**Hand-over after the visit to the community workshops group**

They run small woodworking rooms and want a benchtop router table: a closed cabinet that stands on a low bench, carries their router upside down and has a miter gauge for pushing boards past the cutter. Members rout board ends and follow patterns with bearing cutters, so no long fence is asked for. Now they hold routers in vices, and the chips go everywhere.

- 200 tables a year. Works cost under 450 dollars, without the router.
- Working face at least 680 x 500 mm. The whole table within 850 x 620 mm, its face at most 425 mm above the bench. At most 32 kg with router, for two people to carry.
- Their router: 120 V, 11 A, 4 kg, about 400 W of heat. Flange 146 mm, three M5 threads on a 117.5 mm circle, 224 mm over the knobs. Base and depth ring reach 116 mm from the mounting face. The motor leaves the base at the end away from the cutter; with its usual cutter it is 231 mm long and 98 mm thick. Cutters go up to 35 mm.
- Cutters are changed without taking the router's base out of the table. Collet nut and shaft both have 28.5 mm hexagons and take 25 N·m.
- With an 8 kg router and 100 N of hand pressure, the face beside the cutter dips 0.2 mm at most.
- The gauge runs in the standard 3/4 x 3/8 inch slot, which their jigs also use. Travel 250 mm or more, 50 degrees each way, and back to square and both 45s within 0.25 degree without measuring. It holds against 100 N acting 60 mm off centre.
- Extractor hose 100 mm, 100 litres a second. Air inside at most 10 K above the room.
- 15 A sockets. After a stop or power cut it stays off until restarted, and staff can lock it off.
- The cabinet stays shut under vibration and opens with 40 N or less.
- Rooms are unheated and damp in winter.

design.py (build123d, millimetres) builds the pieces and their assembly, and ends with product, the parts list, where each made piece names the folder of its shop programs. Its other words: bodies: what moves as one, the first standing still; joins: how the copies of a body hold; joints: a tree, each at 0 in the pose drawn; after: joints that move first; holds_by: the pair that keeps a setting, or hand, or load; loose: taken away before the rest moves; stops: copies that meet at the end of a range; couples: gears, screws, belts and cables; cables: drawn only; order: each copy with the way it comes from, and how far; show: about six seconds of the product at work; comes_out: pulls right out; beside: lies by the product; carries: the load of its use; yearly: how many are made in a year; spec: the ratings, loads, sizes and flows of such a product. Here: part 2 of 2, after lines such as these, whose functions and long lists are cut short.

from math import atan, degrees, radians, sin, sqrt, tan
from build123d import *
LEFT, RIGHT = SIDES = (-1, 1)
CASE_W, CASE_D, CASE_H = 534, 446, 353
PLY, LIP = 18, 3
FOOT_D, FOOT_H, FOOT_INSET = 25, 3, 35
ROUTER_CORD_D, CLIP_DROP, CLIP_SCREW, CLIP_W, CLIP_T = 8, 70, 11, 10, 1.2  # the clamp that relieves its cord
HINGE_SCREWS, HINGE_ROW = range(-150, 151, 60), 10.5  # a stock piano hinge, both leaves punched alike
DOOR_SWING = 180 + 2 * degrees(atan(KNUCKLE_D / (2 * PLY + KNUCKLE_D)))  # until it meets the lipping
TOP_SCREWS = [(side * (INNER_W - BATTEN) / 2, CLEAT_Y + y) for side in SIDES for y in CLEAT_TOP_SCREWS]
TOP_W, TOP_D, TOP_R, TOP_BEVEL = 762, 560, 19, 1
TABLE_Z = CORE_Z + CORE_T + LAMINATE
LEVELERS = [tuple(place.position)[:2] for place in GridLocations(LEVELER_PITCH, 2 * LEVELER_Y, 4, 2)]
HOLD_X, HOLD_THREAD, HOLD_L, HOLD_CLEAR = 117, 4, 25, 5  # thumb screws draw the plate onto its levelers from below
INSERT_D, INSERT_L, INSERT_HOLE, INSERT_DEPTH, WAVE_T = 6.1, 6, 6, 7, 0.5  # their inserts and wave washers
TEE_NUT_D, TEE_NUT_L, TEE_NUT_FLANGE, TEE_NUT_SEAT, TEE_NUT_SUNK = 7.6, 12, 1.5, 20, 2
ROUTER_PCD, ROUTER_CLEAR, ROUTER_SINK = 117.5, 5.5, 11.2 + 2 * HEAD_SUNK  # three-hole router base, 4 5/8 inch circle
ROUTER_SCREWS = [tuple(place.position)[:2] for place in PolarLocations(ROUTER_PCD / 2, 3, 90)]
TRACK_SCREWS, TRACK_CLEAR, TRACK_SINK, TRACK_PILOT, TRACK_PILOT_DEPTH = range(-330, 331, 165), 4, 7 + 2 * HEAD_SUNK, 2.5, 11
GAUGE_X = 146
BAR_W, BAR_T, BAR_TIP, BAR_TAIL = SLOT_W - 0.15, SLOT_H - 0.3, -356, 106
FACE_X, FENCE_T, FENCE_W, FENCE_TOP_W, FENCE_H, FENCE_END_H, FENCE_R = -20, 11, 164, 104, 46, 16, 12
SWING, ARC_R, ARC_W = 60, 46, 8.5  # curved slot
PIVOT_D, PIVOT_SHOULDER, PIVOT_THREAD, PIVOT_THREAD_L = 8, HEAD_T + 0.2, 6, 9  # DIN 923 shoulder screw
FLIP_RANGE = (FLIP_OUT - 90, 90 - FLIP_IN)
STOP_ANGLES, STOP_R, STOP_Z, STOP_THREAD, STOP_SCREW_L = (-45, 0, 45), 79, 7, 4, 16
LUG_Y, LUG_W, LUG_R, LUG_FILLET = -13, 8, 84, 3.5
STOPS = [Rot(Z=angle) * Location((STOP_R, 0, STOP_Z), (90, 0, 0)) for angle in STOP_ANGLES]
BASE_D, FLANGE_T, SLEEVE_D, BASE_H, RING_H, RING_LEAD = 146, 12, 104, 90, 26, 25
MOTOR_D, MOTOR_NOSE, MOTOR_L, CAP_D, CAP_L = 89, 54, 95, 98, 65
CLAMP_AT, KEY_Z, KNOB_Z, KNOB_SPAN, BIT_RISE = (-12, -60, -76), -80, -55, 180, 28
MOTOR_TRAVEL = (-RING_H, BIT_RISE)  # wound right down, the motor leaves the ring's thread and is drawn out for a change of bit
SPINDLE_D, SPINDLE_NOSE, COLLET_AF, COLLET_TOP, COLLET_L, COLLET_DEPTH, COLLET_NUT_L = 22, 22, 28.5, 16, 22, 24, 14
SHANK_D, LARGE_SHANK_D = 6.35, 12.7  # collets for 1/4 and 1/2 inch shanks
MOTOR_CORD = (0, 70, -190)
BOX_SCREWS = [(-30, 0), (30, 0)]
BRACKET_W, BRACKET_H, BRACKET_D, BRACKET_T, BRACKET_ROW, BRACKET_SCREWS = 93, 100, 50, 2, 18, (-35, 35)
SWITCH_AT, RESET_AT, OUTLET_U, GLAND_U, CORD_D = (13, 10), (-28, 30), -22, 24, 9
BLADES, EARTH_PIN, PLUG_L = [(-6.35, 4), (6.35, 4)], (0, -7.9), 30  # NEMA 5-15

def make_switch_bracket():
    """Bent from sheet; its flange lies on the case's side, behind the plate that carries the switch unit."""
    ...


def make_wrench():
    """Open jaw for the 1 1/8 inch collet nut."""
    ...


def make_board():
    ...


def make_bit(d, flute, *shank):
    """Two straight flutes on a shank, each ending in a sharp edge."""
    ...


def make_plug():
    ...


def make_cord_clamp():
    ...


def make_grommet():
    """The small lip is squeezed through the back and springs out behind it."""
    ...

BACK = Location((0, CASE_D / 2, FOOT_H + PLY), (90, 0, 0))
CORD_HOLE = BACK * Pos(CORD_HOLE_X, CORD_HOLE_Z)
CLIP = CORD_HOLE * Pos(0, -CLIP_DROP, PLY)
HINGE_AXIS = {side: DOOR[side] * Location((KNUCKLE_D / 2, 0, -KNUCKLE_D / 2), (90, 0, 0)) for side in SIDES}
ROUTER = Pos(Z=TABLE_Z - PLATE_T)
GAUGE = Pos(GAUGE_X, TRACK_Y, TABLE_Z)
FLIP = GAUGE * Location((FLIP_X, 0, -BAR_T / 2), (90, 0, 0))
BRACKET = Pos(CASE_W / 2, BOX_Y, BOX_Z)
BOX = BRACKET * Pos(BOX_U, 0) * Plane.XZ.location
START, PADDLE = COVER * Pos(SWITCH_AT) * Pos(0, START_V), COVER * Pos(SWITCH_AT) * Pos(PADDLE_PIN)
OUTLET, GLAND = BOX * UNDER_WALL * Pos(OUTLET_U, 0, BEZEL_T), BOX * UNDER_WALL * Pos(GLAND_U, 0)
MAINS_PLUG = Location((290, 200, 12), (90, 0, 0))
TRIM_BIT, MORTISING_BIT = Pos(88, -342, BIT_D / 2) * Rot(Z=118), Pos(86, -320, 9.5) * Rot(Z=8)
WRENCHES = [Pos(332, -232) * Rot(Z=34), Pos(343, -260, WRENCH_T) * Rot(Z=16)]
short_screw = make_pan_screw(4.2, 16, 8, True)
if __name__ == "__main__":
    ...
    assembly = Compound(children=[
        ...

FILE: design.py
        *[BOX * Location((u, v, -BRACKET_T), (180, 0, 0)) * short_screw for u, v in BOX_SCREWS],  # Box screw
        BRACKET * make_switch_bracket(),  # Switch bracket-1
        *[BRACKET * Location((BRACKET_T, BRACKET_ROW, v), (0, 90, 0)) * short_screw for v in BRACKET_SCREWS],  # Bracket screw
        OUTLET * make_plug(),  # Router plug-1
        MAINS_PLUG * make_plug(),  # Mains plug-1
        CORD_HOLE * make_grommet(),  # Cord grommet-1

        CLIP * make_cord_clamp(),  # Cord clamp-1
        CLIP * Pos(CLIP_SCREW, 0, 2 * CLIP_T) * short_screw,  # Cord screw-1

        *[place * make_wrench() for place in WRENCHES],  # Wrench
        TRIM_BIT * Rot(Y=90) * make_bit(12.7, 25, (SHANK_D, 0), (SHANK_D, 22), (11, 22), (11, 26), (12.7, 26), (12.7, 30)),  # Trim bit-1
        MORTISING_BIT * Rot(Y=90) * make_bit(19, 13, (SHANK_D, 0), (SHANK_D, 20)),  # Mortising bit-1
        Pos(GAUGE_X + FACE_X, 0, TABLE_Z) * make_board(),  # Board-1
    ])


# ---------------------------------------------------------------- product

def made(material, finish, *names, **more):
    return {name: {"folder": name.lower().replace(" ", "_"), "material": material, "finish": finish, **more} for name in names}


def bought(what, material, finish, **more):
    return {"bought": what, "material": material, "finish": finish, **more}


def thread(male, d, pitch, start, end, x=0, y=0):
    return {"male": male, "d": d, "pitch": pitch, "from": [x, y, start], "to": [x, y, end]}


def copies(name, last, first=1):
    return [f"{name}-{k}" for k in range(first, last + 1)]


def put(names, way, travel=60, **more):
    return {"put": [names] if isinstance(names, str) else names, "from": way, "travel": travel, **more}


def at(place, *point):
    return list((place * Pos(*point)).position)


def axis(place):
    return list(place.z_axis.direction)


def cable(d, colour, *points):
    return {"d": d, "finish": f"{colour} rubber", "through": [["cabinet", *point][-3:] for point in points]}


def door_parts(k):
    """What swings with door k."""
    n = len(HINGE_SCREWS)
    return [DOORS[k], f"Hinge door leaf-{k}", f"Pull-{k}", f"Striker-{k}", *copies("Pull screw", 2 * k, 2 * k - 1),
            *copies("Striker screw", 2 * k, 2 * k - 1), *copies("Door leaf screw", n * k, n * k - n + 1)]


def run_on(screw, rings, way, travel):
    """A screw goes in with its lock nut, and washer, already on it."""
    return [{"group": screw.lower(), "steps": [{"put": [screw]}, *[put(name, [-c for c in way]) for name in rings]]},
            put("@" + screw.lower(), way, travel)]


def hang_door(k, side):
    n = len(HINGE_SCREWS)
    return [put(f"Hinge case leaf-{k}", [-side, 0, 0]), put(copies("Case leaf screw", n * k, n * k - n + 1), [-side, 0, 0]),
            {"group": f"door {k}", "steps": [
                {"put": [DOORS[k]]}, put(f"Pull-{k}", FORE), put(copies("Pull screw", 2 * k, 2 * k - 1), AFT),
                put(f"Striker-{k}", AFT), put(copies("Striker screw", 2 * k, 2 * k - 1), AFT),
                put(f"Hinge door leaf-{k}", [side, 0, 0]),
                put(copies("Door leaf screw", n * k, n * k - n + 1), [side, 0, 0])]},
            {"put": [f"@door {k}"], "path": [[-side * 1.5, 0, 0], [0, -60, 0]]}, put(f"Hinge pin-{k}", DOWN, CASE_H)]


UP, DOWN, FORE, AFT, WEST, EAST = [0, 0, 1], [0, 0, -1], [0, -1, 0], [0, 1, 0], [-1, 0, 0], [1, 0, 0]
DOORS = {1: "Left door-1", 2: "Right door-1"}
EDGINGS = ["Long edging-1", "Left edging-1", "Right edging-1", "Long edging-2"]
HINGE = "piano hinge 40 x 330"
ROUTER_UNIT = "fixed-base router 120 V 11 A 1300 W, with cord and strain relief"
COLLET_SET = "self-releasing collets 6.35 and 12.7 with nut M22 x 1"
SWITCH_UNIT = "enclosed no-volt-release machine switch 120 V 15 A 2 hp IP54, wired, with stop paddle, lock-off, breaker, NEMA 5-15R outlet and cord gland underneath"
SWITCH_PARTS = ["Switch box-1", "Switch cover-1", "Start button-1", "Stop paddle-1"]

product = {
    "name": "Benchtop router table with cabinet",
    "yearly": 200,
    "pieces": {
        **made("plywood", "maple", "Bottom", "Left side", "Right side", "Back", "Left door", "Right door"),
        **made("maple", "maple", "Bottom lipping", "Side lipping", "Cleat", "Stop rail", "Long edging", "Left edging", "Right edging"),
        **made("MDF", "MDF", "Top core"),
        **made("phenolic laminate", "white plastic", "Lower laminate", "Upper laminate", "Front laminate"),  # melamine-faced
        **made("phenolic laminate", "#e6a23c plastic", "Router plate"),
        **made("aluminium 6061-T6", "aluminium", "Gauge head", threads=[
            {"male": False, "d": STOP_THREAD, "pitch": 0.7, "from": at(stop, 0, 0, LUG_W / 2 - LUG_Y), "to": at(stop, 0, 0, -LUG_W / 2 - LUG_Y)}
            for stop in STOPS]),
        **made("mild steel S235", "blackened steel", "Gauge bar", threads=[thread(False, PIVOT_THREAD, 1, 0, -BAR_T)]),
        **made("mild steel S235", "blackened steel", "Flip stop"),
        **made("spring steel", "blackened steel", "Pointer"),
        **made("free-cutting steel 11SMnPb30", "blackened steel", "Guide disc"),
        **made("acetal (POM)", "black plastic", "Gauge handle"),
        **made("brass C260", "nickel", "Pull"),
        **made("steel DC01", "zinc steel", "Striker", "Switch bracket"),
        **made("steel C45", "zinc steel", "Wrench"),
        **{name: {"bought": size} for name, size in {
            "Case screw": "TAPPING 4.2x45", "Cleat screw": "WOOD 4x40", "Top screw": "WOOD 4x40", "Magnet": "MAGNET 15x3",
            "Foot": "FOOT 25x3", "Case leaf screw": "WOOD 2.5x16", "Door leaf screw": "WOOD 2.5x16",
            "Striker screw": "WOOD 2.5x16", "Pull screw": "ISO7045 M4x25", "Track screw": "WOOD 3.5x13",
            "Leveling screw": "ISO4017 M6x30", "Leveling nut": "ISO4032 M6",
            "Handle stud": "ROD M8x40", "Handle washer": "ISO7089 M8", "Pointer screw": "ISO4026 M3x6",
            "Stop screw": "ISO7045 M4x16", "Stop nut": "ISO4032 M4", "Cord screw": "TAPPING 4.2x16",
            "Box screw": "TAPPING 4.2x16", "Bracket screw": "TAPPING 4.2x16", "Port screw": "TAPPING 4.2x16", "Flip washer": "DIN137 M3", "Thumb screw washer": "DIN137 M4"}.items()},

        "Router screw": {"bought": "ISO10642 M5x20", "finish": "zinc steel"},
        "Guide screw": {"bought": "ISO10642 M4x8", "finish": "zinc steel"},
        **{name: bought(HINGE, "steel DC01", "nickel") for name in ("Hinge case leaf", "Hinge door leaf", "Hinge pin")},
        "Board": bought("planed maple board 90 x 21", "maple", "maple", prop=True),
        "Tee nut": bought("four-prong drive-in T-nut M6 x 12", "mild steel S235", "zinc steel",
                          threads=[thread(False, 6, 1, TEE_NUT_FLANGE, TEE_NUT_FLANGE - TEE_NUT_L)]),
        "Leveling washer": bought("large washer ISO 7093 M6", "mild steel S235", "zinc steel"),
        "Plate insert": bought("knurled press-in insert M4 x 6 for thermosets", "brass C360", "brass", threads=[thread(False, HOLD_THREAD, 0.7, 0, INSERT_L)]),
        "Thumb screw": bought("knurled thumb screw DIN 464 M4 x 25", "mild steel S235", "zinc steel", threads=[thread(True, HOLD_THREAD, 0.7, 0, -HOLD_L)]),
        "Miter track": bought("anodised miter T-track 31.8 x 12.7 x 762, countersunk", "aluminium 6063-T6", "aluminium"),
        "Dust port": bought("flanged dust port for 4 inch hose", "ABS", "black plastic"),
        "Pivot screw": bought("slotted shoulder screw DIN 923 M6 x 12", "free-cutting steel 11SMnPb30", "blackened steel",
                              threads=[thread(True, PIVOT_THREAD, 1, 0, -PIVOT_THREAD_L)]),
        "Flip pin": bought("half-length grooved pin ISO 8745 3 x 18", "free-cutting steel 11SMnPb30", "steel"),
        "Router base": bought(ROUTER_UNIT, "aluminium A380", "aluminium", grams=900, threads=[
            *[thread(False, 5, 0.8, 0, -FLANGE_T, x, y) for x, y in ROUTER_SCREWS],
            {"male": False, "d": 8, "pitch": 1.25, "from": [1, *CLAMP_AT[1:]], "to": [-CLAMP_AT[0], *CLAMP_AT[1:]]}]),

        "Router ring": bought(ROUTER_UNIT, "PA6-GF30", "black plastic", grams=80,
                              threads=[thread(False, MOTOR_D, RING_LEAD, -BASE_H - 7, -BASE_H - RING_H)]),
        "Router lever": bought(ROUTER_UNIT, "mild steel S235", "blackened steel", grams=60, threads=[thread(True, 8, 1.25, 0, -24)]),
        "Router motor": bought(ROUTER_UNIT, "PA6-GF30", "dark grey plastic", grams=2700,
                               threads=[thread(True, MOTOR_D, RING_LEAD, -BASE_H, -MOTOR_NOSE - MOTOR_L)]),
        "Router spindle": bought(ROUTER_UNIT, "alloy steel 42CrMo4", "steel", threads=[thread(True, SPINDLE_D, 1, -SPINDLE_NOSE, -SPINDLE_NOSE - COLLET_NUT_L)]),
        **{name: bought(COLLET_SET, "spring steel", "steel") for name in ("Router collet", "Spare collet")},
        "Collet nut": bought(COLLET_SET, "alloy steel 42CrMo4", "blackened steel", threads=[thread(False, SPINDLE_D, 1, -4, -COLLET_NUT_L)]),
        # The bits' carbide tips are drawn as one with their steel bodies
        "Straight bit": bought("carbide straight bit 12.7 x 25, shank 6.35", "tool steel O1", "steel"),
        "Trim bit": bought("carbide trim bit 12.7 x 25, shank 6.35", "tool steel O1", "steel"),
        "Mortising bit": bought("carbide mortising bit 19 x 13, shank 6.35", "tool steel O1", "steel"),
        "Switch box": bought(SWITCH_UNIT, "PC-ABS V0", "grey plastic", grams=250),
        "Switch cover": bought(SWITCH_UNIT, "PC-ABS V0", "light grey plastic"),
        "Start button": bought(SWITCH_UNIT, "PA6 V0", "green plastic"),
        "Stop paddle": bought(SWITCH_UNIT, "PA6 V0", "red plastic"),
        "Cord grommet": bought("cable grommet for a 40 mm hole in 18 mm board", "rubber", "black rubber"),
        "Cord clamp": bought("P-shaped cable clamp for 8 mm cord", "PA6", "black plastic"),
        "Router plug": bought("earthed 3-pin plug NEMA 5-15P 125 V 15 A, moulded on the router's cord", "PVC", "black plastic"),
        "Mains plug": bought("earthed 3-pin mains plug NEMA 5-15P 125 V 15 A on 3-core 14 AWG cord", "PVC", "black plastic"),
    },
    "bodies": {
        "cabinet": ["Bottom-1"],
        "door 1": door_parts(1),
        "door 2": door_parts(2),
        "ring": ["Router ring-1"],
        "lever": ["Router lever-1"],
        "motor": ["Router motor-1"],
        "spindle": ["Router spindle-1", "Router collet-1", "Collet nut-1", "Straight bit-1"],
        "bar": ["Gauge bar-1", "Pivot screw-1", "Handle stud-1", "Handle washer-1", "Pointer-1", "Pointer screw-1",
                "Flip pin-1", "Flip washer-1", "Guide disc-1", "Guide screw-1"],
        "head": ["Gauge head-1", *copies("Stop screw", 3), *copies("Stop nut", 3)],
        "handle": ["Gauge handle-1"],
        "flip stop": ["Flip stop-1"],
        "button": ["Start button-1"],
        "paddle": ["Stop paddle-1"],
        "board": ["Board-1"],
        "plug": ["Router plug-1"],
    },
    "joins": [
        *[[a, b, "glue"] for a, b in [
            ("Bottom lipping-1", "Bottom-1"), ("Side lipping-1", "Left side-1"), ("Side lipping-2", "Right side-1"),
            ("Cleat-1", "Left side-1"), ("Cleat-2", "Right side-1"), ("Magnet-1", "Stop rail-1"), ("Magnet-2", "Stop rail-1"),
            *[("Top core-1", name) for name in ("Upper laminate-1", "Front laminate-1", "Lower laminate-1", *EDGINGS)]]],
        *[[f"{part} laminate-1", name, "glue"] for part, names in (("Lower", EDGINGS), ("Front", EDGINGS[:-1]), ("Upper", EDGINGS[1:])) for name in names],
        *[[name, "Bottom-1", "glue"] for name in copies("Foot", 4)],  # self-adhesive
        *[[screw, piece, "glue"] for piece, screws in (  # screwed in with threadlocker
            ("Gauge bar-1", ["Handle stud-1", "Pivot screw-1", "Guide screw-1", "Pointer screw-1"]), ("Router base-1", copies("Router screw", 3)),
            ("Pull-1", copies("Pull screw", 2)), ("Pull-2", copies("Pull screw", 4, 3))) for screw in screws],
        *[[name, "Top core-1", "press"] for name in copies("Tee nut", len(LEVELERS))],  # held by its prongs and by the lock nut
        *[[name, "Router plate-1", "press"] for name in copies("Plate insert", 2)],
        *[[f"Hinge pin-{k}", f"Hinge case leaf-{k}", "crimp"] for k in DOORS],
        ["Straight bit-1", "Router collet-1", "clamp"], ["Flip pin-1", "Gauge bar-1", "press"], ["Cord grommet-1", "Back-1", "snap"],
        ["Spare collet-1", "Bottom-1", "rests"], ["Wrench-2", "Wrench-1", "rests"],
    ],
    "joints": [
        *[{"name": f"door {k}", "type": "hinge", "on": "cabinet", "moves": f"door {k}", "at": at(HINGE_AXIS[side]),
           "axis": [0, 0, side], "range": [0, DOOR_SWING], "holds_by": [f"Magnet-{k}", f"Striker-{k}"]} for k, side in enumerate(SIDES, 1)],
        {"name": "clamp", "type": "screw", "on": "cabinet", "moves": "lever", "at": at(ROUTER, *CLAMP_AT), "axis": WEST, "pitch": 1.25, "range": [0, 90]},
        {"name": "ring", "type": "hinge", "on": "cabinet", "moves": "ring", "at": at(ROUTER), "axis": UP,
         "range": [-360 * z / RING_LEAD for z in reversed(MOTOR_TRAVEL)], "after": {"clamp": 90}},
        {"name": "height", "type": "slide", "on": "cabinet", "moves": "motor", "at": at(ROUTER), "axis": UP, "range": MOTOR_TRAVEL,
         "holds_by": ["Router base-1", "Router motor-1"], "comes_out": True},
        {"name": "spindle", "type": "hinge", "on": "motor", "moves": "spindle", "at": at(ROUTER), "axis": UP},
        # Button and paddle spring back; the unit's relay holds the circuit closed until the paddle is hit or the supply fails
        {"name": "start", "type": "slide", "on": "cabinet", "moves": "button", "at": at(START), "axis": AFT, "range": [0, 4]},
        {"name": "switch", "type": "hinge", "on": "cabinet", "moves": "paddle", "at": at(PADDLE), "axis": EAST, "range": [0, 8]},
        {"name": "feed", "type": "slide", "on": "cabinet", "moves": "bar", "at": at(GAUGE), "axis": WEST, "range": [-560, 600], "comes_out": True},
        {"name": "handle", "type": "screw", "on": "bar", "moves": "handle", "at": at(GAUGE, ARC_R, 0), "axis": UP, "pitch": 1.25,
         "range": [0, 14 * 360], "comes_out": True},
        {"name": "miter", "type": "hinge", "on": "bar", "moves": "head", "at": at(GAUGE), "axis": UP, "range": [-SWING, SWING],
         "after": {"handle": 180}, "holds_by": ["Handle washer-1", "Gauge head-1"]},
        {"name": "flip", "type": "hinge", "on": "bar", "moves": "flip stop", "at": at(FLIP), "axis": FORE, "range": FLIP_RANGE,
         "holds_by": ["Flip washer-1", "Flip stop-1"]},
        # The board lies on the table, and a hand holds it against the gauge's face
        {"name": "board", "type": "slide", "on": "head", "moves": "board", "at": at(GAUGE, FACE_X, 0), "axis": UP, "range": [0, 80], "loose": True},
        {"name": "unplug", "type": "slide", "on": "cabinet", "moves": "plug", "at": at(OUTLET), "axis": DOWN, "range": [0, 25],
         "holds_by": ["Switch box-1", "Router plug-1"], "comes_out": True},  # the outlet's contacts grip the blades
    ],
    "stops": [
        *[{"joint": f"door {k}", "at": 0, "between": [f"Striker-{k}", f"Magnet-{k}"]} for k in DOORS],
        *[{"joint": f"door {k}", "at": DOOR_SWING, "between": [DOORS[k], f"Side lipping-{k}"]} for k in DOORS],
        {"joint": "height", "at": BIT_RISE, "between": ["Router motor-1", "Router base-1"]},
        *[{"joint": "miter", "at": end, "between": ["Gauge head-1", "Handle stud-1"]} for end in (-SWING, SWING)],
        *[{"joint": "flip", "at": end, "between": ["Flip stop-1", "Gauge bar-1"]} for end in FLIP_RANGE],
    ],
    "couples": [{"follows": "height", "drive": "ring", "ratio": -RING_LEAD / 360, "between": ["Router motor-1", "Router ring-1"]}],
    "cables": [  # each has live, neutral and earth; the router's lies in a loop, so that the motor reaches the bench
        cable(CORD_D, "black", (at(MAINS_PLUG, 0, 0, PLUG_L), FORE), (at(MAINS_PLUG, 0, 0, 110), FORE),
              (at(GLAND, 0, 0, 25), UP), (at(GLAND), UP)),
        cable(ROUTER_CORD_D, "black", (at(OUTLET, 0, 0, PLUG_L), DOWN), (at(CORD_HOLE, 110, 30), AFT),
              (at(CORD_HOLE), FORE), (at(CORD_HOLE, 0, 0, PLY), FORE), (at(CORD_HOLE, 0, -PLY, 2 * PLY), DOWN),
              *[(at(CLIP, 0, v, ROUTER_CORD_D / 2 + CLIP_T), DOWN) for v in (CLIP_W, -CLIP_W)],
              *[([x, y, FOOT_H + PLY + ROUTER_CORD_D / 2], way) for x, y, way in ((210, 110, FORE), (160, -20, WEST), (110, 80, AFT))],
              (at(BACK, 50, 90, 50), UP), ("motor", at(ROUTER, *MOTOR_CORD), FORE)),
    ],
    "order": [
        {"put": ["Bottom-1"]}, put("Bottom lipping-1", FORE), put("Back-1", UP), put("Cord grommet-1", FORE),
        put("Left side-1", WEST), put("Right side-1", EAST), put(copies("Side lipping", 2), FORE),
        put(copies("Cleat", 2), UP), put(copies("Cleat screw", 3), EAST), put(copies("Cleat screw", 6, 4), WEST),
        put("Stop rail-1", UP), put(copies("Case screw", 6), WEST), put(copies("Case screw", 12, 7), EAST),
        put(copies("Magnet", 2), FORE), put(copies("Foot", 4), DOWN), put("Dust port-1", AFT), put(copies("Port screw", 4), AFT),
        {"group": "top", "steps": [
            {"put": ["Top core-1"]}, *[put(name, way) for name, way in zip(EDGINGS, (FORE, WEST, EAST, AFT))],
            put(["Upper laminate-1", "Front laminate-1"], UP), put("Lower laminate-1", DOWN),  # as oversize blanks, routed once bonded
            put("Miter track-1", UP), put(copies("Track screw", len(TRACK_SCREWS)), UP), put(copies("Tee nut", len(LEVELERS)), UP)]},
        put("@top", UP), put(copies("Top screw", len(TOP_SCREWS)), DOWN),
        *[step for k in range(1, len(LEVELERS) + 1) for step in run_on(f"Leveling screw-{k}", [f"Leveling nut-{k}", f"Leveling washer-{k}"], DOWN, 60)],
        {"group": "switch", "steps": [{"put": ["Switch bracket-1"]}, put(SWITCH_PARTS, FORE), put(copies("Box screw", 2), AFT)]},
        put("@switch", EAST), put(copies("Bracket screw", 2), EAST), put("Mains plug-1", AFT),
        {"group": "plate", "steps": [{"put": ["Router plate-1"]}, put(copies("Plate insert", 2), DOWN)]},
        {"group": "router", "steps": [
            {"put": ["Router base-1", "Router ring-1", "Router lever-1", "Router motor-1", "Router spindle-1"]},
            put(["Router collet-1", "Collet nut-1"], UP), put("Straight bit-1", UP), put("@plate", UP), put(copies("Router screw", 3), UP)]},
        put("@router", UP, 260), *[step for k in (1, 2) for step in run_on(f"Thumb screw-{k}", [f"Thumb screw washer-{k}"], DOWN, 60)],
        put("Router plug-1", DOWN), put("Cord clamp-1", FORE), put("Cord screw-1", FORE), put("Spare collet-1", UP),
        *hang_door(1, LEFT), *hang_door(2, RIGHT),
        {"group": "head", "steps": [{"put": ["Gauge head-1"]}, *[
            step for k, stop in enumerate(STOPS, 1) for step in run_on(f"Stop screw-{k}", [f"Stop nut-{k}"], axis(stop), 18)]]},
        {"group": "flip", "steps": [{"put": ["Flip stop-1"]}, put("Flip washer-1", FORE)]},
        {"group": "gauge", "steps": [
            {"put": ["Gauge bar-1"]}, put("Guide disc-1", DOWN), put("Guide screw-1", DOWN), put("@flip", UP), put("Flip pin-1", AFT),
            put("Handle stud-1", UP), put("@head", UP), put("Pivot screw-1", UP), put("Handle washer-1", UP), put("Gauge handle-1", UP),
            put("Pointer-1", UP), put("Pointer screw-1", AFT)]},
        put("@gauge", EAST, 620), put("Board-1", UP),
        put("Wrench-1", FORE), put("Wrench-2", UP, 10), put(["Trim bit-1", "Mortising bit-1"], UP),
    ],
    "show": [
        {"move": {"door 1": 100, "door 2": 100}, "seconds": 0.8},
        {"move": {"clamp": 90}, "seconds": 0.2}, {"move": {"ring": -360}, "seconds": 0.6},
        {"move": {"ring": 0}, "seconds": 0.6}, {"move": {"clamp": 0}, "seconds": 0.2},
        {"move": {"door 1": 0, "door 2": 0}, "seconds": 0.7},
        {"move": {"handle": 180}, "seconds": 0.2}, {"move": {"miter": -22.5}, "seconds": 0.4}, {"move": {"flip": FLIP_RANGE[1]}, "seconds": 0.2},
        {"move": {"miter": 0}, "seconds": 0.4}, {"move": {"handle": 0, "start": 4}, "seconds": 0.2}, {"move": {"start": 0}, "seconds": 0.1},
        {"move": {"spindle": 3600, "feed": 260}, "seconds": 1.8, "steady": True}, {"move": {"switch": 8}, "seconds": 0.2},
    ],
    "carries": [{"on": ["Router plate-1"], "newtons": 140}],  # a hand's 100 N, and a router 4 kg heavier than this one
    "beside": ["Wrench-1", "Wrench-2", "Trim bit-1", "Mortising bit-1"],
    "spec": {
        "size": [TOP_W, None, None], "grams": 28000, "volts": 120, "watts": 1300,
        "mates": [["Router plate-1", f"PCD {ROUTER_PCD}"]],
        "work": [{"drive": "ring", "by": "hand", "out": "height", "travel": 35}],
        "loads": [{"on": "Gauge head-1", "newtons": 100, "way": EAST}, {"joint": "miter", "newton_metres": 6},
                  {"on": "Pull-1", "newtons": 40, "way": FORE}],
    },
}
